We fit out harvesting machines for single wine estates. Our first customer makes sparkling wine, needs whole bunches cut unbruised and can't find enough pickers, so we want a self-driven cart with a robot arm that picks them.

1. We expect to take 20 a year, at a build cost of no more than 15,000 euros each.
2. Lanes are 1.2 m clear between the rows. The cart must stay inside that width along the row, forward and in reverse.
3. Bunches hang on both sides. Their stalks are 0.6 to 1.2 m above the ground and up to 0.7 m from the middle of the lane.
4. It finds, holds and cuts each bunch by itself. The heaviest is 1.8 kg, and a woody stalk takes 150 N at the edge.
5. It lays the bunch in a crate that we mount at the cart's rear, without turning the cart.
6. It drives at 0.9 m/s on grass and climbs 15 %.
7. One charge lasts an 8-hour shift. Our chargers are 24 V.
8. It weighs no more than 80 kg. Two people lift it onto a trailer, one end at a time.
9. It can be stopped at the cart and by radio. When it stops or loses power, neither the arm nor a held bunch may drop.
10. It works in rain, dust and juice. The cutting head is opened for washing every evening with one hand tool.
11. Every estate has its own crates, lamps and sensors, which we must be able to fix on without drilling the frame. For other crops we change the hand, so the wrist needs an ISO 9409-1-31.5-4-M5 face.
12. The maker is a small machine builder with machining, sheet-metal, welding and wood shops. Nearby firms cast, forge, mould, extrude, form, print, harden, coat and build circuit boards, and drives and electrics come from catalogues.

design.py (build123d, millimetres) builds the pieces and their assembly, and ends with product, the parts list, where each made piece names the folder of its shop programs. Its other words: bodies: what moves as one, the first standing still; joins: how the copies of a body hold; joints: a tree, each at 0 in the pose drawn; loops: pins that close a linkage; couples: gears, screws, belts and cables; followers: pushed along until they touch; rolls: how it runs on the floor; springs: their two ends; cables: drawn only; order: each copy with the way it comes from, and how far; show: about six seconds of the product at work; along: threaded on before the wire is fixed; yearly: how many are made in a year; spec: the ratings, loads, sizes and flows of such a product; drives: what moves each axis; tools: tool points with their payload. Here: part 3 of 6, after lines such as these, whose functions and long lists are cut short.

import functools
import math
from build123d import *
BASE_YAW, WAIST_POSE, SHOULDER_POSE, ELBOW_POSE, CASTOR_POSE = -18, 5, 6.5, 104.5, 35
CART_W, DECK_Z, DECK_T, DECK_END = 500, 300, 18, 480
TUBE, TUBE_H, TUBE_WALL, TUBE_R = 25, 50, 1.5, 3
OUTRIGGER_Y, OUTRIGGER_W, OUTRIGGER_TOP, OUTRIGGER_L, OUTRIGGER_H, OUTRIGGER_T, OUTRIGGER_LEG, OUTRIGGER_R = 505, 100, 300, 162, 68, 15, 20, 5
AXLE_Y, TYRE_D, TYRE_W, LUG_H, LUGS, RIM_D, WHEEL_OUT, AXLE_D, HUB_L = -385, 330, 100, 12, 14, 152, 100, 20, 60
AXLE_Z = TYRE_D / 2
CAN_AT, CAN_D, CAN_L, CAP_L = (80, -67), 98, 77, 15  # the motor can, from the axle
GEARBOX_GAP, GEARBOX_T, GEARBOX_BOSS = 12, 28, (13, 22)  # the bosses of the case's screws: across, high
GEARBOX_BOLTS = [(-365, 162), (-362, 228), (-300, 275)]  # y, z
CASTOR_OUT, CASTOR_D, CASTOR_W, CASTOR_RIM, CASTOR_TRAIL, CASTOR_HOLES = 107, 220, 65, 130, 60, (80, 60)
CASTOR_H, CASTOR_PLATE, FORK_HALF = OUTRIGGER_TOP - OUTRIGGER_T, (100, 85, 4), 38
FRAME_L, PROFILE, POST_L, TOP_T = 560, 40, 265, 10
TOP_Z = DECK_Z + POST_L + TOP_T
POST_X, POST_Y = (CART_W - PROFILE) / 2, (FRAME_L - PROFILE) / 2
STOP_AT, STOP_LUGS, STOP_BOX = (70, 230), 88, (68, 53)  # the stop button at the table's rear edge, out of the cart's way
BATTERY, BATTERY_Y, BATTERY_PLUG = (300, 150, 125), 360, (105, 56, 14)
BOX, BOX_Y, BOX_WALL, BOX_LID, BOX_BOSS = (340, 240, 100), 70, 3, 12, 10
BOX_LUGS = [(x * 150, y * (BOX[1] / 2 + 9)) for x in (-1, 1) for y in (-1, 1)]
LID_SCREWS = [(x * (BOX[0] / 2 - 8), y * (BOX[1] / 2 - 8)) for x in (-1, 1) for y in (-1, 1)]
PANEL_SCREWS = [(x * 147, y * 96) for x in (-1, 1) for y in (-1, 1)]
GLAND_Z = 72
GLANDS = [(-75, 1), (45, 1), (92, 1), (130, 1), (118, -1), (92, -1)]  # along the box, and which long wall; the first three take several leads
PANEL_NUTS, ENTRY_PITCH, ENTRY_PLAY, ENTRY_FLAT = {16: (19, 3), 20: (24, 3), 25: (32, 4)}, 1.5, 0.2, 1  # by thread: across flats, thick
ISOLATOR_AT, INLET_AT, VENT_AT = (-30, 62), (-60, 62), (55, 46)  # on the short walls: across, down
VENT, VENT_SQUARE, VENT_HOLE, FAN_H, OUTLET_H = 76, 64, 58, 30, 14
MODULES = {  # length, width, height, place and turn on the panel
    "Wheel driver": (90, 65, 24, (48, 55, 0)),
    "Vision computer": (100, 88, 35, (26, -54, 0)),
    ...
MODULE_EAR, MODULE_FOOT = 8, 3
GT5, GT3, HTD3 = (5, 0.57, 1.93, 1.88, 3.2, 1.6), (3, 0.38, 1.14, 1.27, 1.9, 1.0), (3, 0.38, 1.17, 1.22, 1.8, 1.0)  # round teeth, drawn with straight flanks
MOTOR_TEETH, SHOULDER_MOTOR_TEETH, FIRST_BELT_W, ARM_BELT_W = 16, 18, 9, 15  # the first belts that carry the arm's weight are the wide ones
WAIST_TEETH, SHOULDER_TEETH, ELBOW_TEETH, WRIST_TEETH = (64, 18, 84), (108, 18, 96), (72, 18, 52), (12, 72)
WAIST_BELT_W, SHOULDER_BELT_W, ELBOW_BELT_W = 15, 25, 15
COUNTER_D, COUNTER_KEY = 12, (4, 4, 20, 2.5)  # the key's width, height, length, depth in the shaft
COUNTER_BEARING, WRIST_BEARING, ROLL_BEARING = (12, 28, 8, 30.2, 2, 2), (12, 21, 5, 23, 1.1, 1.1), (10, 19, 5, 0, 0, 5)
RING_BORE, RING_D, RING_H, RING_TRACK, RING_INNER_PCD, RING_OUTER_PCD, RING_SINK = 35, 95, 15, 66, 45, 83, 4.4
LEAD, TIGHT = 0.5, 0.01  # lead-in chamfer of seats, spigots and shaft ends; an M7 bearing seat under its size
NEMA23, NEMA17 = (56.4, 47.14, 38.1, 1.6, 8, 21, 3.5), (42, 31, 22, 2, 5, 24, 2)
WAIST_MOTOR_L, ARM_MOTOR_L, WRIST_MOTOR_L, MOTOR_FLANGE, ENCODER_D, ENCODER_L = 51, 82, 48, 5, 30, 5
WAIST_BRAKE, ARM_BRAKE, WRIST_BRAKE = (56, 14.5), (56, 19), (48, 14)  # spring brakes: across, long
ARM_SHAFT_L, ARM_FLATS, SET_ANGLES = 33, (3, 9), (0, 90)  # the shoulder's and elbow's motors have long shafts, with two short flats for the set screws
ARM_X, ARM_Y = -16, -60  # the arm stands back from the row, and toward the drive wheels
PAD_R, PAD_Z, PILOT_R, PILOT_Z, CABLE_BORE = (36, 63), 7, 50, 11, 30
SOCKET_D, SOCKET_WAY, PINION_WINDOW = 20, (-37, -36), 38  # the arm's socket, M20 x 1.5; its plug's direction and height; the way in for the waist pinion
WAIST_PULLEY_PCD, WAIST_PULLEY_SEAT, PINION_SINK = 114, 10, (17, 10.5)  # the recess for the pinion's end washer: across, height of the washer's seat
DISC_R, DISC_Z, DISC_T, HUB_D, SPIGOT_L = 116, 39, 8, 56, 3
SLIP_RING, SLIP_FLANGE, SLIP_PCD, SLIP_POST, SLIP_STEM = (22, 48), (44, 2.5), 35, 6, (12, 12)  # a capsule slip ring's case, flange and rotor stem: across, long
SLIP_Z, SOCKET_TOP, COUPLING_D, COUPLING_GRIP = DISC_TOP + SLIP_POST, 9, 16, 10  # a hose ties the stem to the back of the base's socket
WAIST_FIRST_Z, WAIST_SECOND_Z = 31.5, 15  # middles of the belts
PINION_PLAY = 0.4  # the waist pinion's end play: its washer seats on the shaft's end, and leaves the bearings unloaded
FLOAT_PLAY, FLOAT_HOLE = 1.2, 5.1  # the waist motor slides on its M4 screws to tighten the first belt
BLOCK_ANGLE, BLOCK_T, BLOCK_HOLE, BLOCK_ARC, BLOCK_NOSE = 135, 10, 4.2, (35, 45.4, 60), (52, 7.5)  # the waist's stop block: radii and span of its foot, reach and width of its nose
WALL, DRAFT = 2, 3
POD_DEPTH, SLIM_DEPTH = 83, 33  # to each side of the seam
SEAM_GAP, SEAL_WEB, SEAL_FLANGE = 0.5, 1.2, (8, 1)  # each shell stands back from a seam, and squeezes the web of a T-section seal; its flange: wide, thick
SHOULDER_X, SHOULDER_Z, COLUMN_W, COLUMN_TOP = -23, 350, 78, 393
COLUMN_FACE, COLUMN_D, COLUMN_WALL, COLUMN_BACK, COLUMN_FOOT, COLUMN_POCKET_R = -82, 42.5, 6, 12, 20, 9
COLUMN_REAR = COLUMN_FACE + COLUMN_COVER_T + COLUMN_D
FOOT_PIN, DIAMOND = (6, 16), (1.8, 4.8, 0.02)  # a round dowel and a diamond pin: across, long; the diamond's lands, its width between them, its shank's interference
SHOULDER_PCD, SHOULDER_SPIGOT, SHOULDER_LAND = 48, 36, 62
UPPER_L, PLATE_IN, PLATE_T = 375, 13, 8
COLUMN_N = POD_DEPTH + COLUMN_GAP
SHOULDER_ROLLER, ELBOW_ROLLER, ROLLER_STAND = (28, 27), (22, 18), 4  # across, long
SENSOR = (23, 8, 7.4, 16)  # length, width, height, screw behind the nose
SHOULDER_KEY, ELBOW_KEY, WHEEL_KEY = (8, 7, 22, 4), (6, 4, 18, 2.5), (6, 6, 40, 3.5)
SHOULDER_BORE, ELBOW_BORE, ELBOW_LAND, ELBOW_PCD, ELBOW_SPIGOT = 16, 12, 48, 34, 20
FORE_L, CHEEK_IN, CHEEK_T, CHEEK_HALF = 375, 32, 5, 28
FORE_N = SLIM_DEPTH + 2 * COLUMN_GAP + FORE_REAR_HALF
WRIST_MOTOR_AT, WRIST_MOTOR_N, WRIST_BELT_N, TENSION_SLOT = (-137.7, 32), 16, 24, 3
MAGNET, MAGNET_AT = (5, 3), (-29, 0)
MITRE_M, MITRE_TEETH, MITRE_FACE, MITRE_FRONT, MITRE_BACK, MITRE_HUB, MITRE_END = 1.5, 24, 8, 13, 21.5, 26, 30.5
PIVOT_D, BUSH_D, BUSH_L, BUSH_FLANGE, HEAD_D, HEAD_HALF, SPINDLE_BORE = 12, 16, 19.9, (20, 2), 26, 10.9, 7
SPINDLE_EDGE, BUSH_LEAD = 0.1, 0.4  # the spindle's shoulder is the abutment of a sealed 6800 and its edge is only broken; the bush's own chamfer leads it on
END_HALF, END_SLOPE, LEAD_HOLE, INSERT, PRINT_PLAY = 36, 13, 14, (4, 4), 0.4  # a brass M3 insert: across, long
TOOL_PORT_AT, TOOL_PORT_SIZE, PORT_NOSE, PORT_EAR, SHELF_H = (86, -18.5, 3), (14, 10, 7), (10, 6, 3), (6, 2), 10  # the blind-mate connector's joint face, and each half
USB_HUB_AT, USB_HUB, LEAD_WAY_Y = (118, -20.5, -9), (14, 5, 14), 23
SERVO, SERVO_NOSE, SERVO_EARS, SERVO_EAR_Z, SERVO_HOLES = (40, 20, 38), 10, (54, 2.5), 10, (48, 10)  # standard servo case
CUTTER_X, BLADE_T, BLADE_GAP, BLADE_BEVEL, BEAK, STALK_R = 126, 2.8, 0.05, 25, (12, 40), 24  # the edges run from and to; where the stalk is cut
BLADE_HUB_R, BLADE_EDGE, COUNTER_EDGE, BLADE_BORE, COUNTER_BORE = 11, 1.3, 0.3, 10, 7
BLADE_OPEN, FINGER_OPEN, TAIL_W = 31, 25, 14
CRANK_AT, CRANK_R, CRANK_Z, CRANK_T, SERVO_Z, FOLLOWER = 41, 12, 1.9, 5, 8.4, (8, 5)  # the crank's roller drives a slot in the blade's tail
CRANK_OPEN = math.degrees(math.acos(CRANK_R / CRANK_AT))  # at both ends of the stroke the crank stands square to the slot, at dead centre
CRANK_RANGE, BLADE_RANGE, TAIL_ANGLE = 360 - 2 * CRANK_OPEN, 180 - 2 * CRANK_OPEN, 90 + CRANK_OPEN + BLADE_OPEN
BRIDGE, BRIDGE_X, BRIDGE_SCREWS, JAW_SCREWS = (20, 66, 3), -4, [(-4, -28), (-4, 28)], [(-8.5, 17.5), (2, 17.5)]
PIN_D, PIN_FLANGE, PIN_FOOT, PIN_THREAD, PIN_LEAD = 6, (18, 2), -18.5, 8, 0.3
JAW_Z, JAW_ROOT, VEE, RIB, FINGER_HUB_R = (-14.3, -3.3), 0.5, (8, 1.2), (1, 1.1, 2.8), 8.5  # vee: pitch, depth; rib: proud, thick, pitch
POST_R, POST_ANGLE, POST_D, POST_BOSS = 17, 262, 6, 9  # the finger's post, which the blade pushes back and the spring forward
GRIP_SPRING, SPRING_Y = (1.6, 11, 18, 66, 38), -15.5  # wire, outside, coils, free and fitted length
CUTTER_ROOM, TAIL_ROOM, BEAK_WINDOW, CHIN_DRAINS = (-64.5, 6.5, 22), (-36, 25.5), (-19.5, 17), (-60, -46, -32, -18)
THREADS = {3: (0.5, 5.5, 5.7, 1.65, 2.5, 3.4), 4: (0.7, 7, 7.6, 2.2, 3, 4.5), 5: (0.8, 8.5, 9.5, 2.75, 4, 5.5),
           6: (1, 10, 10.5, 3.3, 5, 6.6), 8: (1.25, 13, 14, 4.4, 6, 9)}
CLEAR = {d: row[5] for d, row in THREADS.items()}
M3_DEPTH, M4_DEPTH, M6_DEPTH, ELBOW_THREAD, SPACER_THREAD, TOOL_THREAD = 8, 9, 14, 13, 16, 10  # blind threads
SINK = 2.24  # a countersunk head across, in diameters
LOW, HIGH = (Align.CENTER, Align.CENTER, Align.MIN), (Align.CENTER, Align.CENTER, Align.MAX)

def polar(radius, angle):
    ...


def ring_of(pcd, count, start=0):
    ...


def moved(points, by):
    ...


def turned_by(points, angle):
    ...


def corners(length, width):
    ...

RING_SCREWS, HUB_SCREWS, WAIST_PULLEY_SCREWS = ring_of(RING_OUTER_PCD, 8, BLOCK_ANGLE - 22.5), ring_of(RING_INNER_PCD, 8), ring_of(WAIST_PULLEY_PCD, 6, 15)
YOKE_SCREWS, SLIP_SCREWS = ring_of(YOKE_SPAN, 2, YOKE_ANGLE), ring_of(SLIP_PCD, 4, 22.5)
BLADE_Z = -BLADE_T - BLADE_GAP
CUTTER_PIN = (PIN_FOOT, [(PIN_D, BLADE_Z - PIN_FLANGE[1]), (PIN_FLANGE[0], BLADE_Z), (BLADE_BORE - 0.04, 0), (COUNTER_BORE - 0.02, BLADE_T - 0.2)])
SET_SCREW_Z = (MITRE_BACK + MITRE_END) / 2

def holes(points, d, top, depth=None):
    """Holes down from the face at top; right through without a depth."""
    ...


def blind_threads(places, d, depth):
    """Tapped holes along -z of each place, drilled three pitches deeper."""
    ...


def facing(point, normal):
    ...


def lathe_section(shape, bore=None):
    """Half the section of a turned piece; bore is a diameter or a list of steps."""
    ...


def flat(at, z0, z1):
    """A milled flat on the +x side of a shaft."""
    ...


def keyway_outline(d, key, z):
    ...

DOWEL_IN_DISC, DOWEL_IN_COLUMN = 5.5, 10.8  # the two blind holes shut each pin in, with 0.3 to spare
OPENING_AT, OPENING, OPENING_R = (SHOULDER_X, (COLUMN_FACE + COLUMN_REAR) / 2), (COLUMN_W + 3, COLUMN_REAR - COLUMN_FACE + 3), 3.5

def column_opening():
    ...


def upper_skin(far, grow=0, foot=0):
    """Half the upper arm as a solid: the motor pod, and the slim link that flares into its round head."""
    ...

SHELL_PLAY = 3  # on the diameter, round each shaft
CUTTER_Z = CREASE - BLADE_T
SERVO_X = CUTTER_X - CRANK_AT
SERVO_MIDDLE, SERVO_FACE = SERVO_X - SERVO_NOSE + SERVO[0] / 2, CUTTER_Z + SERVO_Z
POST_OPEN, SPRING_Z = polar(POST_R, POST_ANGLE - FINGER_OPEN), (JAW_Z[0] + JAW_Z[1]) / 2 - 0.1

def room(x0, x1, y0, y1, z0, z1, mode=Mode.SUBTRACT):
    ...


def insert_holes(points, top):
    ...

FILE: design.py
def blade_outline(bore=BLADE_BORE):
    """Shut, with its edge along x."""
    slot = (math.sqrt(CRANK_AT ** 2 - CRANK_R ** 2) - 0.5, CRANK_AT + CRANK_R + 0.5)
    lug = turned_by([(0, POST_D / 2), (POST_R + 3, POST_D / 2)], POST_ANGLE - FINGER_OPEN + BLADE_OPEN)
    with BuildSketch() as outline:
        Circle(BLADE_HUB_R)
        Polygon(*lug, (8, -17), (BEAK[0], -11), (BEAK[1], BLADE_EDGE - 7), (BEAK[1], BLADE_EDGE), (0, BLADE_EDGE), align=None)
        with Locations(polar(slot[0] / 2, TAIL_ANGLE)):
            Rectangle(slot[0], TAIL_W, rotation=TAIL_ANGLE)
        with Locations(polar(sum(slot) / 2, TAIL_ANGLE)):
            SlotCenterToCenter(slot[1] - slot[0], FOLLOWER[0] + 10, rotation=TAIL_ANGLE)
            SlotCenterToCenter(slot[1] - slot[0], FOLLOWER[0] + 0.2, rotation=TAIL_ANGLE, mode=Mode.SUBTRACT)
        Circle(bore / 2, mode=Mode.SUBTRACT)
    return outline.sketch


BEVEL_RUN = BLADE_T / math.tan(math.radians(BLADE_BEVEL))


def make_blade():
    """Its hub always lies on the counter blade, and the edges cross at the heel first. The bevel is underneath."""
    with BuildPart() as blade:
        extrude(blade_outline(), amount=BLADE_T)
        with BuildSketch(Plane.YZ.offset(BEAK[0])):
            Polygon((BLADE_EDGE, 0), (BLADE_EDGE - BEVEL_RUN, 0), (BLADE_EDGE, BLADE_T), align=None)
        extrude(amount=BEAK[1], dir=(1, 0, 0), mode=Mode.SUBTRACT)
    return blade.part


def counter_blade_outline(bore=COUNTER_BORE):
    with BuildSketch() as outline:
        with Locations((BRIDGE_X, 0)):
            RectangleRounded(*BRIDGE)
        Circle(BLADE_HUB_R)
        Polygon((0, COUNTER_EDGE), (BEAK[1], COUNTER_EDGE), (BEAK[1], COUNTER_EDGE + 7), (0, BEAK_WINDOW[1] + 1), align=None)
        Circle(bore / 2, mode=Mode.SUBTRACT)
        with Locations(*BRIDGE_SCREWS, *JAW_SCREWS):
            Circle(CLEAR[3] / 2, mode=Mode.SUBTRACT)
    return outline.sketch


def make_counter_blade():
    """Bridges the chin and carries the pivot and the fixed jaw. The bevel is on top."""
    with BuildPart() as blade:
        extrude(counter_blade_outline(), amount=BLADE_T)
        with BuildSketch(Plane.YZ.offset(BEAK[0])):
            Polygon((COUNTER_EDGE, 0), (COUNTER_EDGE, BLADE_T), (COUNTER_EDGE + BEVEL_RUN, BLADE_T), align=None)
        extrude(amount=BEAK[1], dir=(1, 0, 0), mode=Mode.SUBTRACT)
    return blade.part


def make_cutter_pin():
    """Its flange and shoulder keep the blades together, and the finger turns on its stem."""
    start, steps = CUTTER_PIN
    with BuildPart() as pin:
        for d, end in steps:
            with Locations((0, 0, start)):
                Cylinder(d / 2, end - start, align=LOW)
            start = end
        chamfer(pin.edges().sort_by(Axis.Z)[0], LEAD)
        chamfer(pin.edges().sort_by(Axis.Z)[-1], PIN_LEAD)
        blind_threads([(0, 0, start)], 4, PIN_THREAD)
    return pin.part


def ribbed_jaw(side, back):
    """A jaw on one side of the x axis, its face cut in vees. The ribs of the two jaws pass between each other."""
    pitch, depth = VEE
    face = [(BEAK[0] + k * pitch / 2, JAW_ROOT + depth * (k % 2)) for k in range(round(2 * (BEAK[1] - BEAK[0]) / pitch) + 1)]
    with BuildPart() as jaw:
        with BuildSketch(Plane.XY.offset(JAW_Z[0])):
            Polygon(*[(x, side * y) for x, y in face + back][::side], align=None)
        extrude(amount=JAW_Z[1] - JAW_Z[0])
        with BuildSketch(*[Plane.XY.offset(JAW_Z[0] + (k + (side > 0) / 2) * RIB[2]) for k in range(4)]):
            Polygon(*[(x, side * y) for x, y in [(x, y - RIB[0]) for x, y in face] + [(BEAK[1], 3), (BEAK[0], 3)]][::side], align=None)
        extrude(amount=RIB[1])
    return jaw.part


def make_fixed_jaw():
    foot = (-13, 6, 14, CUTTER_ROOM[2] - 0.5)  # the block that screws to the counter blade: x from and to, y from and to
    with BuildPart() as jaw:
        add(ribbed_jaw(1, [(BEAK[1], 7), (foot[1], BEAK_WINDOW[1] - 0.5), (foot[1], foot[2]), (foot[0], foot[2]), (0, 7), (7, JAW_ROOT + 1)]))
        room(*foot, JAW_Z[0], 0, Mode.ADD)
        holes([(0, 0)], PIN_FLANGE[0] + 1, 0)
        insert_holes(JAW_SCREWS, 0)
    return jaw.part


def make_finger():
    """Shut, with its face along x. Its spring closes it on the stalk ahead of the blade, and holds the bunch without power."""
    post, high, toward = polar(POST_R, POST_ANGLE), JAW_Z[1] - JAW_Z[0], polar(1, 180 + FINGER_OPEN / 2)
    with BuildPart() as finger:
        add(ribbed_jaw(-1, [(BEAK[1], 6.5), (6, 12), (0, 12), (0, JAW_ROOT + 1)]))
        with BuildSketch(Plane.XY.offset(JAW_Z[0])):
            Circle(FINGER_HUB_R)
            SlotCenterPoint((post[0] / 2, post[1] / 2), post, POST_BOSS)
        extrude(amount=high)
        holes([(0, 0)], PIN_FLANGE[0] + 1, 0, 0.2 - BLADE_Z + PIN_FLANGE[1])
        with Locations((*post, JAW_Z[1])):
            Cylinder(POST_D / 2, -JAW_Z[1] - 0.3, align=LOW)
        with Locations(facing((*post, SPRING_Z), (*toward, 0))):
            Cone(3.2, 1.5, POST_BOSS / 2 + 4, align=LOW)  # leads the spring's end
        holes([(0, 0)], PIN_D + 0.3, 0)
    return finger.part


def make_grip_spring():
    wire, outside, _, _, fitted = GRIP_SPRING
    with BuildPart() as spring:
        Cylinder(outside / 2, fitted, align=LOW)
        Hole(outside / 2 - wire)
    return spring.part


# ======== Bought: fasteners

def hexagon(across_flats, z, height, mode=Mode.ADD):
    with BuildSketch(Plane.XY.offset(z)) as outline:
        RegularPolygon(across_flats / 2, 6, major_radius=False)
    extrude(outline.sketch, amount=height, mode=mode)


def headed_screw(d, length, head, key):
    """head: its outline (radius, z) from the shank to the axis; key: across the flats of its socket."""
    with BuildPart() as screw:
        with BuildSketch(Plane.XZ):
            Polygon((0, -length), (0.4 * d, -length), (d / 2, 0.1 * d - length), *head, align=None)
        revolve(axis=Axis.Z)
        if key:
            hexagon(key, head[-1][1], -0.35 * d, Mode.SUBTRACT)
    return screw.part


@functools.cache
def cap_screw(d, length):
    r = THREADS[d][1] / 2
    return headed_screw(d, length, [(d / 2, 0), (r, 0), (r, 0.9 * d), (r - 0.1 * d, d), (0, d)], THREADS[d][4])


@functools.cache
def sunk_screw(d, length):
    return headed_screw(d, length, [(d / 2, (1 - SINK) * d / 2), (SINK * d / 2, 0), (0, 0)], 0.63 * d)


@functools.cache
def set_screw(d, length):
    return headed_screw(d, length, [(d / 2, 0), (0, 0)], d / 2)


@functools.cache
def dome_screw(d, length, across, high, key):
    with BuildPart() as screw:
        with BuildSketch(Plane.XZ):
            with BuildLine():
                Polyline((0.22 * across, high), (0, high), (0, -length), (0.4 * d, -length), (d / 2, 0.1 * d - length), (d / 2, 0), (across / 2, 0), (across / 2, 0.15 * high))
                RadiusArc((across / 2, 0.15 * high), (0.22 * across, high), -0.6 * across)
            make_face()
        revolve(axis=Axis.Z)
        hexagon(key, high, -0.6 * high, Mode.SUBTRACT)
    return screw.part


def button_screw(d, length):
    return dome_screw(d, length, *THREADS[d][2:4], 0.63 * d)


def tapping_screw(length):
    return dome_screw(2.9, length, 5.5, 2.4, 1.8)


def wood_screw():
    return dome_screw(4, 16, 8, 2.8, 2.5)


@functools.cache
def hexagon_bolt(d, length):
    with BuildPart() as bolt:
        Cylinder(d / 2, length, align=HIGH)
        hexagon(THREADS[d][1], 0, round(0.66 * d, 1))
    return bolt.part


@functools.cache
def panel_nut(d):
    across, thick = PANEL_NUTS[d]
    with BuildPart() as nut:
        hexagon(across, 0, thick)
        Hole(d / 2)
    return nut.part


@functools.cache
def lock_nut():
    with BuildPart() as nut:
        hexagon(10, 0, 5.2)
        Cylinder(4.5, 7, align=LOW)
        Hole(3)
    return nut.part


@functools.cache
def sleeve(bore, d, length):
    """A washer, shim or spacer; a dowel, without a bore."""
    with BuildPart() as ring:
        Cylinder(d / 2, length, align=LOW)
        if bore:
            Hole(bore / 2)
    return ring.part


def diamond_pin():
    """A round shank, and a head that is relieved along x, toward the round dowel: its two lands only clock the column."""
    (d, length), (land, width, tight) = FOOT_PIN, DIAMOND
    edge = math.sqrt(d ** 2 - land ** 2) / 2
    half = [(land / 2, -d), (land / 2, -edge), (width / 2, 0), (land / 2, edge), (land / 2, d)]
    with BuildPart() as pin:
        Cylinder((d + tight) / 2, DOWEL_IN_DISC, align=LOW)
        with BuildSketch(Plane.XY.offset(DOWEL_IN_DISC)):
            Circle(d / 2)
            Polygon(*half, *turned_by(half, 180), align=None, mode=Mode.INTERSECT)
        extrude(amount=length - DOWEL_IN_DISC)
    return pin.part


@functools.cache
def threaded_insert():
    with BuildPart() as insert:
        Cylinder(INSERT[0] / 2, INSERT[1], align=HIGH)
        Hole(1.5)
    return insert.part


@functools.cache
def standoff(length):
    with BuildPart() as post:
        hexagon(7, 0, length)
        Cylinder(2, 7, align=HIGH)
        holes([(0, 0)], 4, length, 8)
    return post.part


@functools.cache
def bonding_post(length):
    with BuildPart() as post:
        Cylinder(4, length, align=LOW)
        with Locations((0, 0, length)):
            Cylinder(9, 1.5, align=HIGH)
        holes([(0, 0)], 4, 8, 8)
    return post.part


@functools.cache
def slot_nut():
    """Its shoulders bear on the slot's lips at z = 0; it lies along x."""
    with BuildPart() as nut:
        with BuildSketch(Plane.YZ):
            Polygon((-6.75, 0), (-6.75, -2.5), (-3.5, -6.4), (3.5, -6.4), (6.75, -2.5), (6.75, 0), (3.9, 0), (3.9, 1.2), (-3.9, 1.2), (-3.9, 0), align=None)
        extrude(amount=11, both=True)
        Hole(3)
    return nut.part


@functools.cache
def slotted_nut(d, across, high):
    with BuildPart() as nut:
        add(sleeve(d, across, high))
        with PolarLocations(across / 2, 4):
            Box(0.09 * across, 0.13 * across, 2 * high, mode=Mode.SUBTRACT)
    return nut.part


@functools.cache
def parallel_key(key):
    with BuildPart() as piece:
        with BuildSketch():
            SlotOverall(key[2], key[0])
        extrude(amount=key[1])
        chamfer(piece.faces().sort_by(Axis.Z)[0].edges() + piece.faces().sort_by(Axis.Z)[-1].edges(), 0.2)
    return piece.part


@functools.cache
def tube_plug():
    with BuildPart() as plug:
        with BuildSketch():
            RectangleRounded(TUBE, TUBE_H, TUBE_R)
        extrude(amount=3)
        fillet(plug.faces().sort_by(Axis.Z)[-1].edges(), 1.5)
        with BuildSketch():
            RectangleRounded(TUBE - 2 * TUBE_WALL + 0.08, TUBE_H - 2 * TUBE_WALL + 0.08, TUBE_R - TUBE_WALL)
            offset(amount=-1.4, mode=Mode.SUBTRACT)
        extrude(amount=-11)
    return plug.part


@functools.cache
def buffer(size):
    across, high, stud, length = size
    with BuildPart() as stop:
        Cylinder(across / 2, high, align=LOW)
        Cylinder(stud / 2, length, align=HIGH)
    return stop.part


@functools.cache
def liner(d, length):
    """A thin plastic tube that is bonded in a bore of d and guards the cable in it."""
    return sleeve(0.88 * d if d > 10 else d - 1, d - 0.1, length)


def v_ring(d, high):
    """Drawn free: it is stretched over a shaft of d, and its lip is pressed back by the face at z = high."""
    with BuildPart() as ring:
        with BuildSketch(Plane.XZ):
            Polygon((0.489 * d, 0), (d / 2 + 4, 0), (d / 2 + 4, high - 3), (d / 2 + 1.5, high - 3), (d / 2 + 6.5, high), (d / 2 + 5.5, high + 0.8), (0.489 * d, high - 2.5), align=None)
        revolve(axis=Axis.Z)
    return ring.part


def column_seal():
    """An edge strip in the cover's opening, drawn free: it presses on the column."""
    with BuildPart() as seal:
        with BuildSketch():
            with Locations(OPENING_AT):
                RectangleRounded(OPENING[0] + 3, OPENING[1] + 3, OPENING_R + 1.5)
        extrude(amount=1.5)
        extrude(column_opening(), amount=-4)
        with Locations(OPENING_AT):
            Box(COLUMN_W - 0.4, COLUMN_REAR - COLUMN_FACE - 0.4, 10, mode=Mode.SUBTRACT)
    return seal.part


def rim_seal():
    """A T-section strip round the far shell's rim, drawn free."""
    rim, (wide, thick) = upper_skin(False).faces().sort_by(Axis.Z)[0], SEAL_FLANGE
    with BuildPart() as seal:
        for outer, high in ((0, SEAL_WEB), (WALL + 0.3, wide)):
            with BuildSketch():
                offset(rim, amount=-0.05 - outer, mode=Mode.ADD)
                offset(rim, amount=-WALL - 0.35 - thick, mode=Mode.SUBTRACT)
            extrude(amount=high / 2, both=True)
    return seal.part


@functools.cache
def seam_seals():
    """The same strip between the near shell's halves, in three lengths: below the shoulder, between the shafts, above the elbow."""
    wide, thick = SEAL_FLANGE
    with BuildPart() as skin:
        add(upper_skin(False, 0, 10))
        split(bisect_by=Plane.YZ)
    cut = Plane.YZ.to_local_coords(skin.faces().filter_by(Plane.YZ).sort_by(Axis.X)[0])
    with BuildPart() as seals:
        for outer, across in ((0, SEAL_WEB), (WALL + 0.2, wide)):
            with BuildPart():
                with BuildSketch(Plane.YZ):
                    add(cut)
                    offset(amount=-0.05 - outer)
                    offset(amount=outer - WALL - 0.2 - thick, mode=Mode.SUBTRACT)
                extrude(amount=across / 2, both=True)
                split(bisect_by=Plane.XY.offset(wide / 2 + 0.3))
                holes([(0, 0)], SHOULDER_LAND + SHELL_PLAY + 12, POD_DEPTH)
                holes([(0, UPPER_L)], ELBOW_LAND + SHELL_PLAY + 12, POD_DEPTH)
    return seals.solids().sort_by(Axis.Y)

# ======== Bought: bearings, motors, belts and gears

@functools.cache
def ball_ring(size, outer):
    """One ring of a sealed ball bearing. Its lip rests on the housing's face at z = 0, and the bearing lies below."""
    bore, d, width, lip_d, lip_t, proud = size
    track = bore + 0.33 * (d - bore)
    with BuildPart() as ring:
        with Locations((0, 0, proud)):
            Cylinder((d if outer else track) / 2, width, align=HIGH)
        if outer and lip_d:
            Cylinder(lip_d / 2, lip_t, align=LOW)
        Hole((track + 0.1 if outer else bore) / 2)
        if outer:
            with Locations((0, 0, proud), (0, 0, proud - width)):
                Cylinder(0.44 * d, 0.6, mode=Mode.SUBTRACT)  # the seals lie back from the faces
    return ring.part


def waist_outer_ring():
    with BuildPart() as ring:
        add(sleeve(RING_TRACK + 0.1, RING_D, RING_H))
        with Locations(*[(x, y, RING_H) for x, y in RING_SCREWS]):
            CounterBoreHole(CLEAR[4] / 2, 4.05, RING_SINK)
    return ring.part


def waist_inner_ring():
    with BuildPart() as ring:
        add(sleeve(RING_BORE, RING_TRACK, RING_H))
        holes(HUB_SCREWS, 4, RING_H)
    return ring.part


@functools.cache
def stator(frame, length):
    """A stepper's case: its face on z = 0, its body below."""
    side, square, pilot, pilot_h, shaft = frame[:5]
    with BuildPart() as case:
        with BuildSketch() as plan:
            Rectangle(side, side)
            chamfer(plan.vertices(), 0.05 * side)
        extrude(amount=-length)
        Cylinder(pilot / 2, pilot_h, align=LOW)
        holes([(0, 0)], shaft + 0.1, pilot_h)
        holes([(0, 0)], 0.6 * side + 0.6, -9, length - 18)
        if frame == NEMA17:
            holes(corners(square, square), 3, 0, 4.5)
        else:
            holes(corners(square, square), FLOAT_HOLE, 0)
            with BuildSketch(Plane.XY.offset(-MOTOR_FLANGE)):
                with GridLocations(square + 10, square + 10, 2, 2):
                    RectangleRounded(19.6, 19.6, 4.8)
            extrude(amount=-length, mode=Mode.SUBTRACT)
    return case.part


def bare_rotor(frame, length, tail, shaft_l):
    """Its tail runs on through the brake and into the encoder."""
    with BuildPart() as spindle:
        with Locations((0, 0, shaft_l)):
            Cylinder(frame[4] / 2, shaft_l + length + tail, align=HIGH)
        with Locations((0, 0, -length / 2)):
            Cylinder(0.3 * frame[0], length - 19)
    return spindle.part


@functools.cache
def rotor(frame, length, tail):
    shaft_l, over_flat = frame[5:]
    with BuildPart() as spindle:
        add(bare_rotor(frame, length, tail, shaft_l))
        flat(over_flat, 3, shaft_l + 1)
    return spindle.part


@functools.cache
def arm_rotor():
    """Beyond its flats the shaft stays round, for the pulley and the yoke's bearing."""
    with BuildPart() as spindle:
        add(bare_rotor(NEMA23, ARM_MOTOR_L, ARM_BRAKE[1] + 3, ARM_SHAFT_L))
        chamfer(spindle.edges().sort_by(Axis.Z)[-1], LEAD)
        with Locations(*[Rot(0, 0, angle) for angle in SET_ANGLES]):
            flat(NEMA23[6], *ARM_FLATS)
    return spindle.part


def encoder(shaft):
    with BuildPart() as cap:
        Cylinder(ENCODER_D / 2, ENCODER_L, align=HIGH)
        holes([(0, 0)], shaft + 0.1, 0, ENCODER_L - 1.5)
    return cap.part


def brake(frame, size):
    """On the motor's back at z = 0."""
    with BuildPart() as case:
        Cylinder(size[0] / 2, size[1], align=HIGH)
        Hole(frame[4] / 2 + 0.05)
    return case.part


def pitch_radius(teeth, profile):
    return teeth * profile[0] / (2 * math.pi)


def toothed_disc(teeth, profile, face):
    """A pulley's rim, a groove toward +x."""
    _, land, high, _, root, tip = profile
    radius = pitch_radius(teeth, profile) - land
    groove = [(radius + 0.2, -root / 2 - 0.15), (radius - high - 0.1, -tip / 2 - 0.1), (radius - high - 0.1, tip / 2 + 0.1), (radius + 0.2, root / 2 + 0.15)]
    with BuildPart() as disc:
        with BuildSketch():
            Polygon(*[point for k in range(teeth) for point in turned_by(groove, 360 * k / teeth)], align=None)
            Circle(radius, mode=Mode.INTERSECT)
        extrude(amount=face / 2, both=True)
    return disc.part


def radial_thread(d, z):
    with Locations(facing((0, 0, z), (1, 0, 0))):
        Cylinder(d / 2, 100, align=LOW, mode=Mode.SUBTRACT)


def key_top(d, key):
    return d / 2 + key[1] - key[3]


def hub_keyway(d, key):
    Box(key_top(d, key) + 0.2, key[0], 200, align=(Align.MIN, Align.CENTER, Align.CENTER), mode=Mode.SUBTRACT)


def pulley_hub(d, low, high, nose=None):
    """With a nose, its ends are turned down to that diameter, and bear only on a bearing's inner ring."""
    with Locations((0, 0, (low + high) / 2)):
        Cylinder(nose / 2 if nose else d / 2, high - low)
        if nose:
            Cylinder(d / 2, high - low - 2)


@functools.cache
def pulley(teeth, profile, belt_w, bore, hub, screw, flanged=False, angles=(0,)):
    """About the middle of its belt. hub: across, from, to; screw: the set screw's size and height. On a countershaft it is keyed, and the screw bears on the key."""
    radius, face = pitch_radius(teeth, profile), belt_w + 1
    with BuildPart() as wheel:
        add(toothed_disc(teeth, profile, face))
        if flanged:
            with Locations((0, 0, face / 2 + 0.5), (0, 0, -face / 2 - 0.5)):
                Cylinder(radius + 2, 1)
        else:
            with Locations((0, 0, face / 2 + 3), (0, 0, -face / 2 - 3)):
                Cylinder(radius - 5, face, mode=Mode.SUBTRACT)
            holes(ring_of(1.2 * radius, 6, 30), round(0.4 * radius), face)
        pulley_hub(*hub)
        Hole(bore / 2)
        if bore == COUNTER_D:
            hub_keyway(bore, COUNTER_KEY)
        with Locations(*[Rot(0, 0, angle) for angle in angles]):
            radial_thread(*screw)
    return wheel.part


def waist_first_pulley():
    """Its hub ends in the pinion's upper flange, which keeps the waist belt from climbing."""
    low = WAIST_SECOND_Z + (WAIST_BELT_W + 1) / 2 + PINION_PLAY - WAIST_FIRST_Z
    with BuildPart() as wheel:
        add(first_pulley(WAIST_TEETH[0], FIRST_BELT_W, low, DISC_Z - COUNTER_BEARING[5] - WAIST_FIRST_Z, FIRST_SETS[0]))
        with Locations((0, 0, low)):
            Cylinder(pitch_radius(WAIST_TEETH[1], GT5) + 2, 1, align=LOW)
        Hole(COUNTER_D / 2)
        hub_keyway(COUNTER_D, COUNTER_KEY)
    return wheel.part


def waist_pinion():
    """Flanged below only, so that it slides up into its belt."""
    face = WAIST_BELT_W + 1
    with BuildPart() as wheel:
        add(toothed_disc(WAIST_TEETH[1], GT5, face))
        with Locations((0, 0, -face / 2 - 0.5)):
            Cylinder(pitch_radius(WAIST_TEETH[1], GT5) + 2, 1)
        Hole(COUNTER_D / 2)
        hub_keyway(COUNTER_D, COUNTER_KEY)
        holes([(0, 0)], PINION_SINK[0], PINION_SINK[1] - WAIST_SECOND_Z)
    return wheel.part


def keyed_pulley(teeth, belt_w, bore, key, hub):
    radius, face = pitch_radius(teeth, GT5) - 7, belt_w + 1
    with BuildPart() as wheel:
        add(toothed_disc(teeth, GT5, face))
        with Locations((0, 0, face / 2 + 3), (0, 0, -face / 2 - 3)):
            Cylinder(radius, face, mode=Mode.SUBTRACT)
        holes(ring_of(radius + hub[0] / 2, 6, 30), round(0.7 * (radius - hub[0] / 2)), face)
        pulley_hub(*hub)
        Hole(bore / 2)
        hub_keyway(bore, key)
    return wheel.part


def waist_pulley():
    face = WAIST_BELT_W + 1
    with BuildPart() as wheel:
        add(toothed_disc(WAIST_TEETH[2], GT5, face))
        Hole(PILOT_R)
        holes([(0, 0)], 2 * BLOCK_NOSE[0] + 1.4, face / 2, 1.5)  # clears the stop block
        with Locations(*[(x, y, face / 2) for x, y in WAIST_PULLEY_SCREWS]):
            CounterBoreHole(CLEAR[4] / 2, 4, face - WAIST_PULLEY_SEAT)
    return wheel.part


@functools.cache
def wrist_pulley():
    """Cupped, so that it lies over the back of its mitre gear."""
    with BuildPart() as wheel:
        add(toothed_disc(WRIST_TEETH[1], HTD3, FIRST_BELT_W + 1))
        holes([(0, 0)], 2 * pitch_radius(WRIST_TEETH[1], HTD3) - 9, MITRE_BACK - WRIST_BELT_N)
        with Locations((0, 0, MITRE_BACK - WRIST_BELT_N)):
            Cylinder(MITRE_HUB / 2 + 6, MITRE_END - MITRE_BACK, align=LOW)
        holes(ring_of(49, 6, 30), 9, 10)
        holes([MAGNET_AT], MAGNET[0] + 0.1, (FIRST_BELT_W + 1) / 2, MAGNET[1])
        Hole(MITRE_HUB / 2)
        radial_thread(4, SET_SCREW_Z - WRIST_BELT_N)
    return wheel.part


def belt(profile, width, *wheels):
    """An endless toothed belt. wheels, anticlockwise round it: centre, teeth and the angle of a groove; or centre, 0 and a roller's diameter, negative on the belt's back."""
    pitch, land, high, back, root, tip = profile
    radii = [pitch_radius(teeth, profile) if teeth else d / 2 + land + (high if d > 0 else -back) for _, teeth, d in wheels]
    leaves, runs = [], []
    for k, (here, _, _) in enumerate(wheels):
        there, step = wheels[(k + 1) % len(wheels)][0], radii[k] - radii[(k + 1) % len(wheels)]
        leaves.append(math.atan2(there[1] - here[1], there[0] - here[0]) - math.acos(step / math.dist(here, there)))
        runs.append(math.sqrt(math.dist(here, there) ** 2 - step ** 2))
    wraps = [(leaves[k] - leaves[k - 1]) % math.copysign(math.tau, radii[k]) for k in range(len(wheels))]
    starts = [sum(radii[j] * wraps[j] + runs[j] for j in range(k)) for k in range(len(wheels) + 1)]

    def spot(s, out):
        s %= starts[-1]
        k = max(j for j in range(len(wheels)) if starts[j] <= s)
        arc = min(s - starts[k], radii[k] * wraps[k])
        turn, run = leaves[k - 1] + arc / radii[k], s - starts[k] - arc
        return moved(turned_by([(radii[k] + out, run)], math.degrees(turn)), wheels[k][0])[0]

    meshed = []  # teeth in step with each pulley's grooves; between them they are spread evenly
    for k, (_, teeth, groove) in enumerate(wheels):
        if teeth:
            first = (math.radians(groove) - leaves[k - 1]) * radii[k] % pitch
            meshed += [starts[k] + first + j * pitch for j in range(-4, int((radii[k] * wraps[k] - first) / pitch) + 5)]
    middles = [a + (b - a) * j / count for a, b in zip(meshed, meshed[1:] + [meshed[0] + starts[-1]]) for count in [round((b - a) / pitch)] for j in range(count)]
    tooth = [(-root / 2, -land), (-tip / 2, -land - high), (tip / 2, -land - high), (root / 2, -land)]
    with BuildPart() as loop:
        with BuildSketch():
            with BuildLine():
                for k, start in enumerate(starts[:-1]):
                    arc = [spot(start + radii[k] * wraps[k] * share, back - land) for share in (0, 0.5, 1)]
                    ThreePointArc(*arc)
                    Line(arc[2], spot(starts[k + 1], back - land))
            make_face()
            Polygon(*[spot(s + along, out) for s in middles for along, out in tooth], align=None, mode=Mode.SUBTRACT)
        extrude(amount=width / 2, both=True)
    return loop.part


def roller_stud(roller):
    """Stands on the plate at z = 0, and is clamped through the slot by an M6 bolt."""
    end = ROLLER_STAND + roller[1] + 0.1
    with BuildPart() as stud:
        hexagon(14, 0, ROLLER_STAND - 0.1)
        Cylinder(5, end, align=LOW)
        with Locations((0, 0, end)):
            Cylinder(7, 1.5, align=LOW)
        holes([(0, 0)], 6, M6_DEPTH, M6_DEPTH)
    return stud.part


MITRE_FLAT = MITRE_HUB / 2 - 0.8


@functools.cache
def mitre_gear():
    """Straight teeth, 20 degrees, about the cones' apex; a tooth stands a quarter pitch from the hub's flat."""
    radius, lean = MITRE_M * MITRE_TEETH / 2, math.sqrt(0.5)
    back_cone, toe = radius / lean, 1 - MITRE_FACE * lean / radius
    base = back_cone * math.cos(math.radians(20))
    involute = lambda r: math.sqrt(max(r / base, 1) ** 2 - 1) - math.acos(min(base / r, 1))
    flank = [((back_cone + h) * ((math.pi * MITRE_M / 4 - 0.06) / back_cone + involute(back_cone) - involute(back_cone + h)), h)
             for h in (MITRE_M * share for share in (-1.45, -0.8, -0.35, 0.1, 0.55, 1))]
    heel = [(radius + h * lean, side * half, radius - h * lean) for side in (-1, 1) for half, h in flank[::side]]
    root = (radius - 1.25 * MITRE_M * lean, radius + 1.25 * MITRE_M * lean)
    tooth = Solid.make_loft([Wire.make_polygon([Vector(point) * share for point in heel]) for share in (toe + 0.01, 0.99)], ruled=True)
    with BuildPart() as gear:
        with BuildSketch(Plane.XZ):
            Polygon((BUSH_D / 2, MITRE_FRONT), (toe * root[0], MITRE_FRONT), (toe * root[0], toe * root[1]), root, (sum(root) - MITRE_BACK, MITRE_BACK),
                    (MITRE_HUB / 2, MITRE_BACK), (MITRE_HUB / 2, MITRE_END), (BUSH_D / 2, MITRE_END), align=None)
        revolve(axis=Axis.Z)
        with PolarLocations(0, MITRE_TEETH, 90 / MITRE_TEETH):
            add(tooth)
        flat(MITRE_FLAT, MITRE_BACK + 1, MITRE_END + 1)
    return gear.part


@functools.cache
def flanged_bush():
    with BuildPart() as bush:
        with Locations((0, 0, MITRE_FRONT - BUSH_FLANGE[1])):
            Cylinder(BUSH_FLANGE[0] / 2, BUSH_FLANGE[1], align=LOW)
            Cylinder(BUSH_D / 2, BUSH_L, align=LOW)
        Hole(PIVOT_D / 2 + 0.02)
        chamfer(bush.faces().sort_by(Axis.Z)[0].inner_wires().edges(), BUSH_LEAD)
    return bush.part


@functools.cache
def home_sensor():
    """A block sensor, about its screw; its nose points along +y."""
    length, width, high, nose = SENSOR
    with BuildPart() as block:
        with Locations((0, nose, 0)):
            Box(width, length, high, align=(Align.CENTER, Align.MAX, Align.MIN))
        Hole(1.6)
    return block.part


def servo_case():
    """About its output, its face on z = 0 and its body above."""
    middle = (SERVO_MIDDLE - SERVO_X, 0)
    with BuildPart() as case:
        with Locations(middle):
            Box(*SERVO, align=LOW)
        with Locations((*middle, SERVO_EAR_Z)):
            Box(SERVO_EARS[0], SERVO[1] - 1, SERVO_EARS[1], align=LOW)
        holes(moved(corners(*SERVO_HOLES), middle), 3.3, SERVO[2])
        holes([(0, 0)], 6, 6, 6)
    return case.part


def servo_crank():
    """The servo's output with its clamping arm, the arm's underside on z = 0."""
    with BuildPart() as crank:
        with BuildSketch():
            Circle(6)
            SlotCenterPoint((CRANK_R / 2, 0), (CRANK_R, 0), 9)
        extrude(amount=CRANK_T)
        Cylinder(2.95, SERVO_Z - CRANK_Z + 5.5, align=LOW)
        holes([(CRANK_R, 0)], 4, CRANK_T)
    return crank.part


def follower_stud():
    with BuildPart() as stud:
        Cylinder(2, CRANK_T, align=LOW)
        Cylinder(2, FOLLOWER[1], align=HIGH)
        Cylinder(3.2, 0.5, align=HIGH)
    return stud.part


def follower_roller():
    with BuildPart() as roller:
        with Locations((0, 0, -0.6)):
            Cylinder(FOLLOWER[0] / 2, FOLLOWER[1] - 0.6, align=HIGH)
        Hole(2.05)
    return roller.part


# ======== Bought: wheels and their drives

def tyre_carcass(radius, width, bead, crown):
    """crown: how far the shoulders lie under the middle of the tread."""
    with BuildPart() as carcass:
        with BuildSketch(Plane.XZ):
            with BuildLine():
                waist = (bead + radius) / 2
                for side in (-1, 1):
                    ThreePointArc((bead, side * 0.33 * width), (waist, side * 0.49 * width), (radius - crown, side * 0.44 * width))
                ThreePointArc((radius - crown, -0.44 * width), (radius, 0), (radius - crown, 0.44 * width))
                Line((bead, -0.33 * width), (bead, 0.33 * width))
            make_face()
        revolve(axis=Axis.Z)
    return carcass.part


def tread_lug(side):
    radius, half = TYRE_D / 2, TYRE_W / 2
    with BuildPart() as lug:
        with BuildSketch(Plane.YZ.offset(radius - 52)):
            Polygon(*[(y, side * z) for y, z in ((27, -3), (16, -8), (-13, 29), (-21, half + 2), (-7, half + 2), (-1, 34))[::side]], align=None)
        extrude(amount=60, dir=(1, 0, 0))
        with BuildSketch(Plane.XZ):
            with BuildLine():
                ThreePointArc((radius - 14, -half), (radius, 0), (radius - 14, half))
                Polyline((radius - 14, half), (radius - 34, half), (radius - 34, -half), (radius - 14, -half))
            make_face()
        revolve(axis=Axis.Z, mode=Mode.INTERSECT)
    return lug.part


@functools.cache
def drive_tyre():
    """Tractor tread: two rows of slanted lugs, half a pitch apart."""
    with BuildPart() as tyre:
        add(tyre_carcass(TYRE_D / 2 - LUG_H, TYRE_W - 4, RIM_D / 2, 14))
        add([tread_lug((-1) ** k).rotate(Axis.Z, (k + 0.5) * 180 / LUGS) for k in range(2 * LUGS)])
    return tyre.part


@functools.cache
def castor_tyre():
    with BuildPart() as tyre:
        add(tyre_carcass(CASTOR_D / 2, CASTOR_W, CASTOR_RIM / 2, 9))
        with BuildSketch(Plane.XY.offset(13)) as notches:
            with PolarLocations(CASTOR_D / 2 - 2, 24, 7.5):
                Rectangle(22, 5)
        extrude(amount=CASTOR_W, mode=Mode.SUBTRACT)
        extrude(notches.sketch.mirror(Plane.XY), amount=CASTOR_W, dir=(0, 0, -1), mode=Mode.SUBTRACT)
    return tyre.part


def pressed_rim(d, width, hub_d, hub_l):
    """Two dished steel halves on a hub."""
    r, half = d / 2, 0.33 * width
    side = [(hub_d / 2, hub_l / 2), (hub_d / 2, 8), (0.45 * r, 8), (0.55 * r, 1.5), (r - 8, 1.5), (r - 2, 8), (r - 2, half), (r, half)]
    with BuildPart() as rim:
        with BuildSketch(Plane.XZ):
            Polygon((0, hub_l / 2), *side, *[(x, -z) for x, z in side[::-1]], (0, -hub_l / 2), align=None)
        revolve(axis=Axis.Z)
        with PolarLocations(0.7 * r, 4, 45):
            Cylinder(6, 13)
    return rim.part


@functools.cache
def drive_rim():
    with BuildPart() as rim:
        add(pressed_rim(RIM_D, TYRE_W - 4, 36, HUB_L))
        Hole(AXLE_D / 2)
        hub_keyway(AXLE_D, WHEEL_KEY)
    return rim.part


@functools.cache
def castor_rim():
    with BuildPart() as rim:
        add(pressed_rim(CASTOR_RIM, CASTOR_W, 30, 2 * FORK_HALF - 7))
        Hole(6.05)
    return rim.part


@functools.cache
def castor_plate():
    with BuildPart() as plate:
        with BuildSketch():
            RectangleRounded(*CASTOR_PLATE[:2], 8)
        extrude(amount=-CASTOR_PLATE[2])
        holes(corners(*CASTOR_HOLES), CLEAR[8], 0)
        Cylinder(34, 10, align=HIGH)
        Cylinder(7, 21, align=HIGH)
        with Locations((0, 0, -20.2)):
            Cylinder(11, 3, align=HIGH)
    return plate.part


CASTOR_AXLE = (-CASTOR_TRAIL, 0, CASTOR_D / 2 - CASTOR_H)


@functools.cache
def castor_fork():
    with BuildPart() as fork:
        with BuildSketch(Plane.XZ) as leg:
            Polygon((26, -14), (-30, -14), (-CASTOR_TRAIL - 18, CASTOR_AXLE[2] + 20), (-CASTOR_TRAIL - 18, CASTOR_AXLE[2] - 18),
                    (-CASTOR_TRAIL + 12, CASTOR_AXLE[2] - 18), (26, -44), align=None)
            fillet(leg.vertices().group_by(Axis.Y)[0], 15)
        extrude(amount=FORK_HALF, both=True)
        with Locations((0, 0, -20)):
            Box(300, 2 * FORK_HALF - 6, 300, align=HIGH, mode=Mode.SUBTRACT)
            Cylinder(35, 9.9, align=LOW)
        Hole(7.05)
        with Locations(facing(CASTOR_AXLE, (0, 1, 0))):
            Cylinder(6, 2 * FORK_HALF + 18)
        for side in (-1, 1):
            with BuildSketch(Plane((CASTOR_AXLE[0], side * FORK_HALF, CASTOR_AXLE[2]), z_dir=(0, side, 0))):
                RegularPolygon(9, 6, major_radius=False)
            extrude(amount=7)
    return fork.part


def gearbox_bolts(hand):
    return [(hand * (y - AXLE_Y), z - AXLE_Z) for y, z in GEARBOX_BOLTS]


def gearbox(hand):
    """About its axle, the chassis' side at z = 0; hand is 1 on the right and -1 on the left."""
    can = (hand * CAN_AT[0], CAN_AT[1])
    with BuildPart() as case:
        with BuildSketch(Plane.XY.offset(GEARBOX_GAP)):
            SlotCenterPoint((can[0] / 2, can[1] / 2), can, CAN_D + 2)
        extrude(amount=GEARBOX_T)
        fillet(case.faces().sort_by(Axis.Z)[-1].edges(), 6)
        with BuildSketch(Plane.XY.offset(GEARBOX_GAP)):
            for lug in gearbox_bolts(hand)[1:]:
                SlotCenterPoint((lug[0] / 2 + can[0] / 4, lug[1] / 2 + can[1] / 4), lug, 30)
        extrude(amount=10)
        with Locations(*gearbox_bolts(hand)):
            Cylinder(10, GEARBOX_GAP + 10, align=LOW)
        along = math.degrees(math.atan2(can[1], can[0]))
        with Locations(*[(x, y, GEARBOX_GAP) for end, toward in (((0, 0), along + 180), (can, along)) for x, y in moved([polar(CAN_D / 2 + 3, toward + turn) for turn in (-65, 0, 65)], end)]):
            Cylinder(GEARBOX_BOSS[0] / 2, GEARBOX_BOSS[1], align=LOW)
            Cylinder(4.2, GEARBOX_BOSS[1] + 5, align=LOW)  # the screw's head
        holes(gearbox_bolts(hand), 8, 18, 18)
        holes([(0, 0)], AXLE_D + 0.1, GEARBOX_GAP + GEARBOX_T, GEARBOX_T - 8)
    return case.part


AXLE = (GEARBOX_GAP + 8.5, [(AXLE_D, GEARBOX_GAP + GEARBOX_T + 0.5), (28, WHEEL_OUT - HUB_L / 2), (AXLE_D, WHEEL_OUT + HUB_L / 2 - 0.5)])


@functools.cache
def wheel_axle():
    with BuildPart() as axle:
        revolve(lathe_section(AXLE), Axis.Z)
        extrude(keyway_outline(AXLE_D, WHEEL_KEY, WHEEL_OUT), amount=10, mode=Mode.SUBTRACT)
        holes([(0, 0)], 8, AXLE[1][-1][1], 22)
    return axle.part


@functools.cache
def motor_cap():
    with BuildPart() as cap:
        Cylinder(CAN_D / 2 + 1, CAP_L, align=LOW)
        fillet(cap.faces().sort_by(Axis.Z)[0].edges(), 5)
    return cap.part


# ======== Bought: electrics

def battery():
    with BuildPart() as pack:
        Box(*BATTERY, align=LOW)
        fillet(pack.edges().filter_by(Axis.Z), 6)
        with Locations((BATTERY_PLUG[0], -BATTERY[1] / 2, BATTERY_PLUG[1])):
            Box(46, 2 * BATTERY_PLUG[2], 16)
    return pack.part


BOX_RIM = BOX[2] - BOX_LID
BOX_ENTRIES = [Plane((x, wall * BOX[1] / 2, GLAND_Z), x_dir=(1, 0, 0), z_dir=(0, wall, 0)).location for x, wall in GLANDS]
ISOLATOR_ENTRY, INLET_ENTRY = (Plane((side * BOX[0] / 2, *at), x_dir=(0, 0, 1), z_dir=(side, 0, 0)).location for side, at in ((1, ISOLATOR_AT), (-1, INLET_AT)))
VENTS = [Plane((side * BOX[0] / 2, *VENT_AT), x_dir=(0, side, 0), z_dir=(side, 0, 0)).location for side in (-1, 1)]
VENT_SCREWS = corners(VENT_SQUARE, VENT_SQUARE)


def box_half(high):
    with BuildPart() as half:
        with BuildSketch():
            RectangleRounded(*BOX[:2], 8)
        extrude(amount=high)
        with BuildSketch(Plane.XY.offset(BOX_WALL)):
            RectangleRounded(BOX[0] - 2 * BOX_WALL, BOX[1] - 2 * BOX_WALL, 5)
            with Locations(*LID_SCREWS):
                RectangleRounded(13, 13, 4, mode=Mode.SUBTRACT)
        extrude(amount=high, mode=Mode.SUBTRACT)
    return half.part


def keyed_neck(d, length, play=0):
    """A threaded neck with a flat, or the hole that it can't turn in."""
    with BuildPart() as neck:
        Cylinder((d + play) / 2, length, align=HIGH)
        flat((d + play) / 2 - ENTRY_FLAT, -length, 0)
    return neck.part


def control_box():
    with BuildPart() as box:
        add(box_half(BOX_RIM))
        with Locations(*BOX_LUGS):
            Box(20, 20, BOX_WALL, align=LOW)
        with Locations(*PANEL_SCREWS):
            Cylinder(5, BOX_BOSS, align=LOW)
        holes(BOX_LUGS, CLEAR[4], BOX_WALL)
        holes(PANEL_SCREWS, 4, BOX_BOSS, 7.5)
        holes(LID_SCREWS, 4, BOX_RIM, 10)
        for entries, d in ((BOX_ENTRIES[:3], 20), (BOX_ENTRIES[3:], 16)):
            with Locations(*entries):
                Cylinder((d + ENTRY_PLAY) / 2, 2 * BOX_WALL, mode=Mode.SUBTRACT)
        for entry, d in ((ISOLATOR_ENTRY, 25), (INLET_ENTRY, 20)):
            with Locations(entry):
                add(keyed_neck(d, BOX_WALL, ENTRY_PLAY), mode=Mode.SUBTRACT)
        with Locations(*VENTS):
            Cylinder(VENT_HOLE / 2, 2 * BOX_WALL, mode=Mode.SUBTRACT)
            with Locations(*VENT_SCREWS):
                Cylinder(CLEAR[4] / 2, 2 * BOX_WALL, mode=Mode.SUBTRACT)
    return box.part


def box_lid():
    with BuildPart() as lid:
        add(box_half(BOX_LID))
        holes(LID_SCREWS, CLEAR[4], BOX_LID)
    return lid.part


@functools.cache
def gland():
    with BuildPart() as body:
        Cylinder(8, 8, align=HIGH)
        hexagon(19, 0, 3.5)
        Cylinder(7.6, 6, align=LOW)
        with Locations((0, 0, 5.5)):
            Cylinder(10.6, 19.5, align=LOW)
        fillet(body.faces().sort_by(Axis.Z)[-1].edges(), 3.5)
        Hole(5.1)
    return body.part


@functools.cache
def multiple_gland(insert):
    """M20, closed: its seal has a hole for each lead."""
    with BuildPart() as body:
        Cylinder(10, 9, align=HIGH)
        hexagon(25, 0, 4)
        Cylinder(9.6, 7, align=LOW)
        with Locations((0, 0, 6.5)):
            Cylinder(13, 20.5, align=LOW)
        fillet(body.faces().sort_by(Axis.Z)[-1].edges(), 4)
        holes([(0, 0)], 14, 17)
        for d, across, down in insert:
            holes([(across, -down)], d + 0.1, 27)
    return body.part


def hooded_vent(high):
    """Sits on the box's wall with its gasket; its louvres, toward +y, face the ground."""
    with BuildPart() as vent:
        with BuildSketch():
            RectangleRounded(VENT, VENT, 4)
        extrude(amount=high)
        fillet(vent.faces().sort_by(Axis.Z)[-1].edges(), 2)
        holes([(0, 0)], VENT_HOLE, high - 2)
        with Locations(*[(7 * k, VENT / 2, high / 2) for k in range(-3, 4)]):
            Box(5, VENT, high - 4, mode=Mode.SUBTRACT)
        holes(VENT_SCREWS, 4, M4_DEPTH, M4_DEPTH)
    return vent.part


def isolator():
    with BuildPart() as switch:
        add(keyed_neck(25, 28))
        Cylinder(20, 8, align=LOW)
        Box(10, 38, 24, align=LOW)
    return switch.part


def charge_inlet():
    with BuildPart() as inlet:
        add(keyed_neck(20, 16))
        hexagon(25, 0, 4)
        Cylinder(12, 18, align=LOW)  # its screw cap
    return inlet.part


def base_socket():
    """Screws into the base from below, z = 0 on its flange."""
    with BuildPart() as socket:
        Cylinder(SOCKET_D / 2, SOCKET_TOP, align=LOW)
        Cylinder(SLIP_STEM[0] / 2, SOCKET_TOP + SLIP_STEM[1], align=LOW)  # its back shell
        hexagon(24, 0, -4)
        Cylinder(11.5, 22, align=HIGH)  # M23 x 1
    return socket.part


def base_plug():
    """Angled; its leads leave along +x."""
    with BuildPart() as plug:
        with Locations((0, 0, -12)):
            Cylinder(13.5, 1 - SOCKET_WAY[1], align=HIGH)
        with Locations((0, 0, SOCKET_WAY[1])):
            Cylinder(10, 45, rotation=(0, 90, 0), align=LOW)
        holes([(0, 0)], 23, -12, 10.5)
    return plug.part


def slip_ring_case():
    """Its flange is on z = 0; the leads leave through its side."""
    with BuildPart() as case:
        Cylinder(SLIP_RING[0] / 2, SLIP_RING[1], align=LOW)
        Cylinder(SLIP_FLANGE[0] / 2, SLIP_FLANGE[1], align=LOW)
        holes(SLIP_SCREWS, CLEAR[3], SLIP_FLANGE[1])
        holes([(0, 0)], SLIP_STEM[0] + 0.1, SLIP_RING[1] - 3)
    return case.part


def tool_socket():
    """About the joint face."""
    with BuildPart() as socket:
        Box(*TOOL_PORT_SIZE, align=LOW)
        Box(*[size + 0.2 for size in PORT_NOSE], align=LOW, mode=Mode.SUBTRACT)
    return socket.part


def tool_plug():
    """About the joint face; its nose leads the socket onto the spring pins and the seal."""
    length, width, high = TOOL_PORT_SIZE
    with BuildPart() as plug:
        Box(*TOOL_PORT_SIZE, align=HIGH)
        Box(*PORT_NOSE, align=LOW)
        chamfer(plug.faces().sort_by(Axis.Z)[-1].edges(), 1)
        with Locations(((length + PORT_EAR[0]) / 2, 0, -high)):
            Box(PORT_EAR[0], width, PORT_EAR[1], align=LOW)
        holes([((length + PORT_EAR[0]) / 2, 0)], 3.3, 0)
    return plug.part


def usb_hub():
    with BuildPart() as block:
        Box(*USB_HUB)
    return block.part


@functools.cache
def module(name):
    """A cased module with a foot for two screws."""
    length, width, high, _ = MODULES[name]
    with BuildPart() as case:
        Box(length, width, MODULE_FOOT, align=LOW)
        Box(length - 2 * MODULE_EAR, width, high - 6, align=LOW)
        Box(length - 4 * MODULE_EAR, width / 2, high, align=LOW)  # its terminals
        holes(ring_of(length - MODULE_EAR, 2), CLEAR[3], MODULE_FOOT)
    return case.part


def stop_station():
    side, high = STOP_BOX
    with BuildPart() as station:
        with BuildSketch():
            RectangleRounded(side, side, 5)
        extrude(amount=high)
        fillet(station.faces().sort_by(Axis.Z)[-1].edges(), 2)
        with BuildSketch():
            SlotCenterToCenter(STOP_LUGS, 18)
        extrude(amount=2)
        Cylinder(15, high + 11, align=LOW)
        holes(ring_of(STOP_LUGS, 2), CLEAR[6], 2)
        holes([(0, 0)], 18.2, high + 11, 14)
    return station.part


def stop_button():
    with BuildPart() as button:
        with Locations((0, 0, STOP_BOX[1] + 20)):
            Cylinder(20, 19, align=LOW)
            fillet(button.faces().sort_by(Axis.Z)[-1].edges(), 9)
            Cylinder(9, 18, align=HIGH)
    return button.part

# ======== Where the links stand

CART, FLIP, BEHIND = Location(), Rot(180, 0, 0), Rot(0, 180, 0)
BASE = Pos(ARM_X, ARM_Y, TOP_Z) * Rot(0, 0, BASE_YAW)
TABLE = BASE * Rot(0, 0, WAIST_POSE)
SHOULDER = TABLE * Pos(SHOULDER_X, COLUMN_REAR + COLUMN_N, SHOULDER_Z) * Rot(90, 0, 0)
COLUMN = SHOULDER * Pos(0, 0, COLUMN_N)
UPPER = SHOULDER * Rot(0, 0, -SHOULDER_POSE)
FAR = UPPER * BEHIND
ELBOW = UPPER * Pos(0, UPPER_L) * Rot(0, 0, 90 - ELBOW_POSE)
FORE = ELBOW * Pos(0, 0, FORE_N)
CHEEKS = [FORE, FORE * FLIP]
HAND = FORE * Pos(FORE_L, 0)
SIDE_GEARS = [HAND, HAND * FLIP]
SPINDLE = HAND * Rot(0, 90, 0)
TOOL = SPINDLE * Rot(0, 0, 90)
UPRIGHT = Rot(-90, 0, 0)
END = HAND * UPRIGHT
CUTTER = END * Pos(CUTTER_X, 0, CUTTER_Z)
BLADE, FINGER = CUTTER * Rot(0, 0, -BLADE_OPEN), CUTTER * Rot(0, 0, -FINGER_OPEN)
CRANK = CUTTER * Pos(-CRANK_AT, 0, CRANK_Z) * Rot(0, 0, CRANK_OPEN)
TOOL_PORT = END * Pos(TOOL_PORT_AT)

SIDES = (1, -1)
RAIL_X = (CART_W - TUBE) / 2
DRIVES = [Plane((side * CART_W / 2, AXLE_Y, AXLE_Z), x_dir=(0, side, 0), z_dir=(side, 0, 0)).location for side in SIDES]
CASTORS = [Pos(side * (CART_W / 2 + CASTOR_OUT), OUTRIGGER_Y, CASTOR_H) for side in SIDES]
FORKS = [castor * Rot(0, 0, CASTOR_POSE - 90) for castor in CASTORS]
CASTOR_WHEELS = [fork * Pos(CASTOR_AXLE) * UPRIGHT for fork in FORKS]
RAIL_Z = (DECK_Z + PROFILE / 2, DECK_Z + POST_L - PROFILE / 2)
CROSS_RAILS = [Pos(0, side * POST_Y, z) * Rot(0, 90, 0) for z in RAIL_Z for side in (-1, 1)]
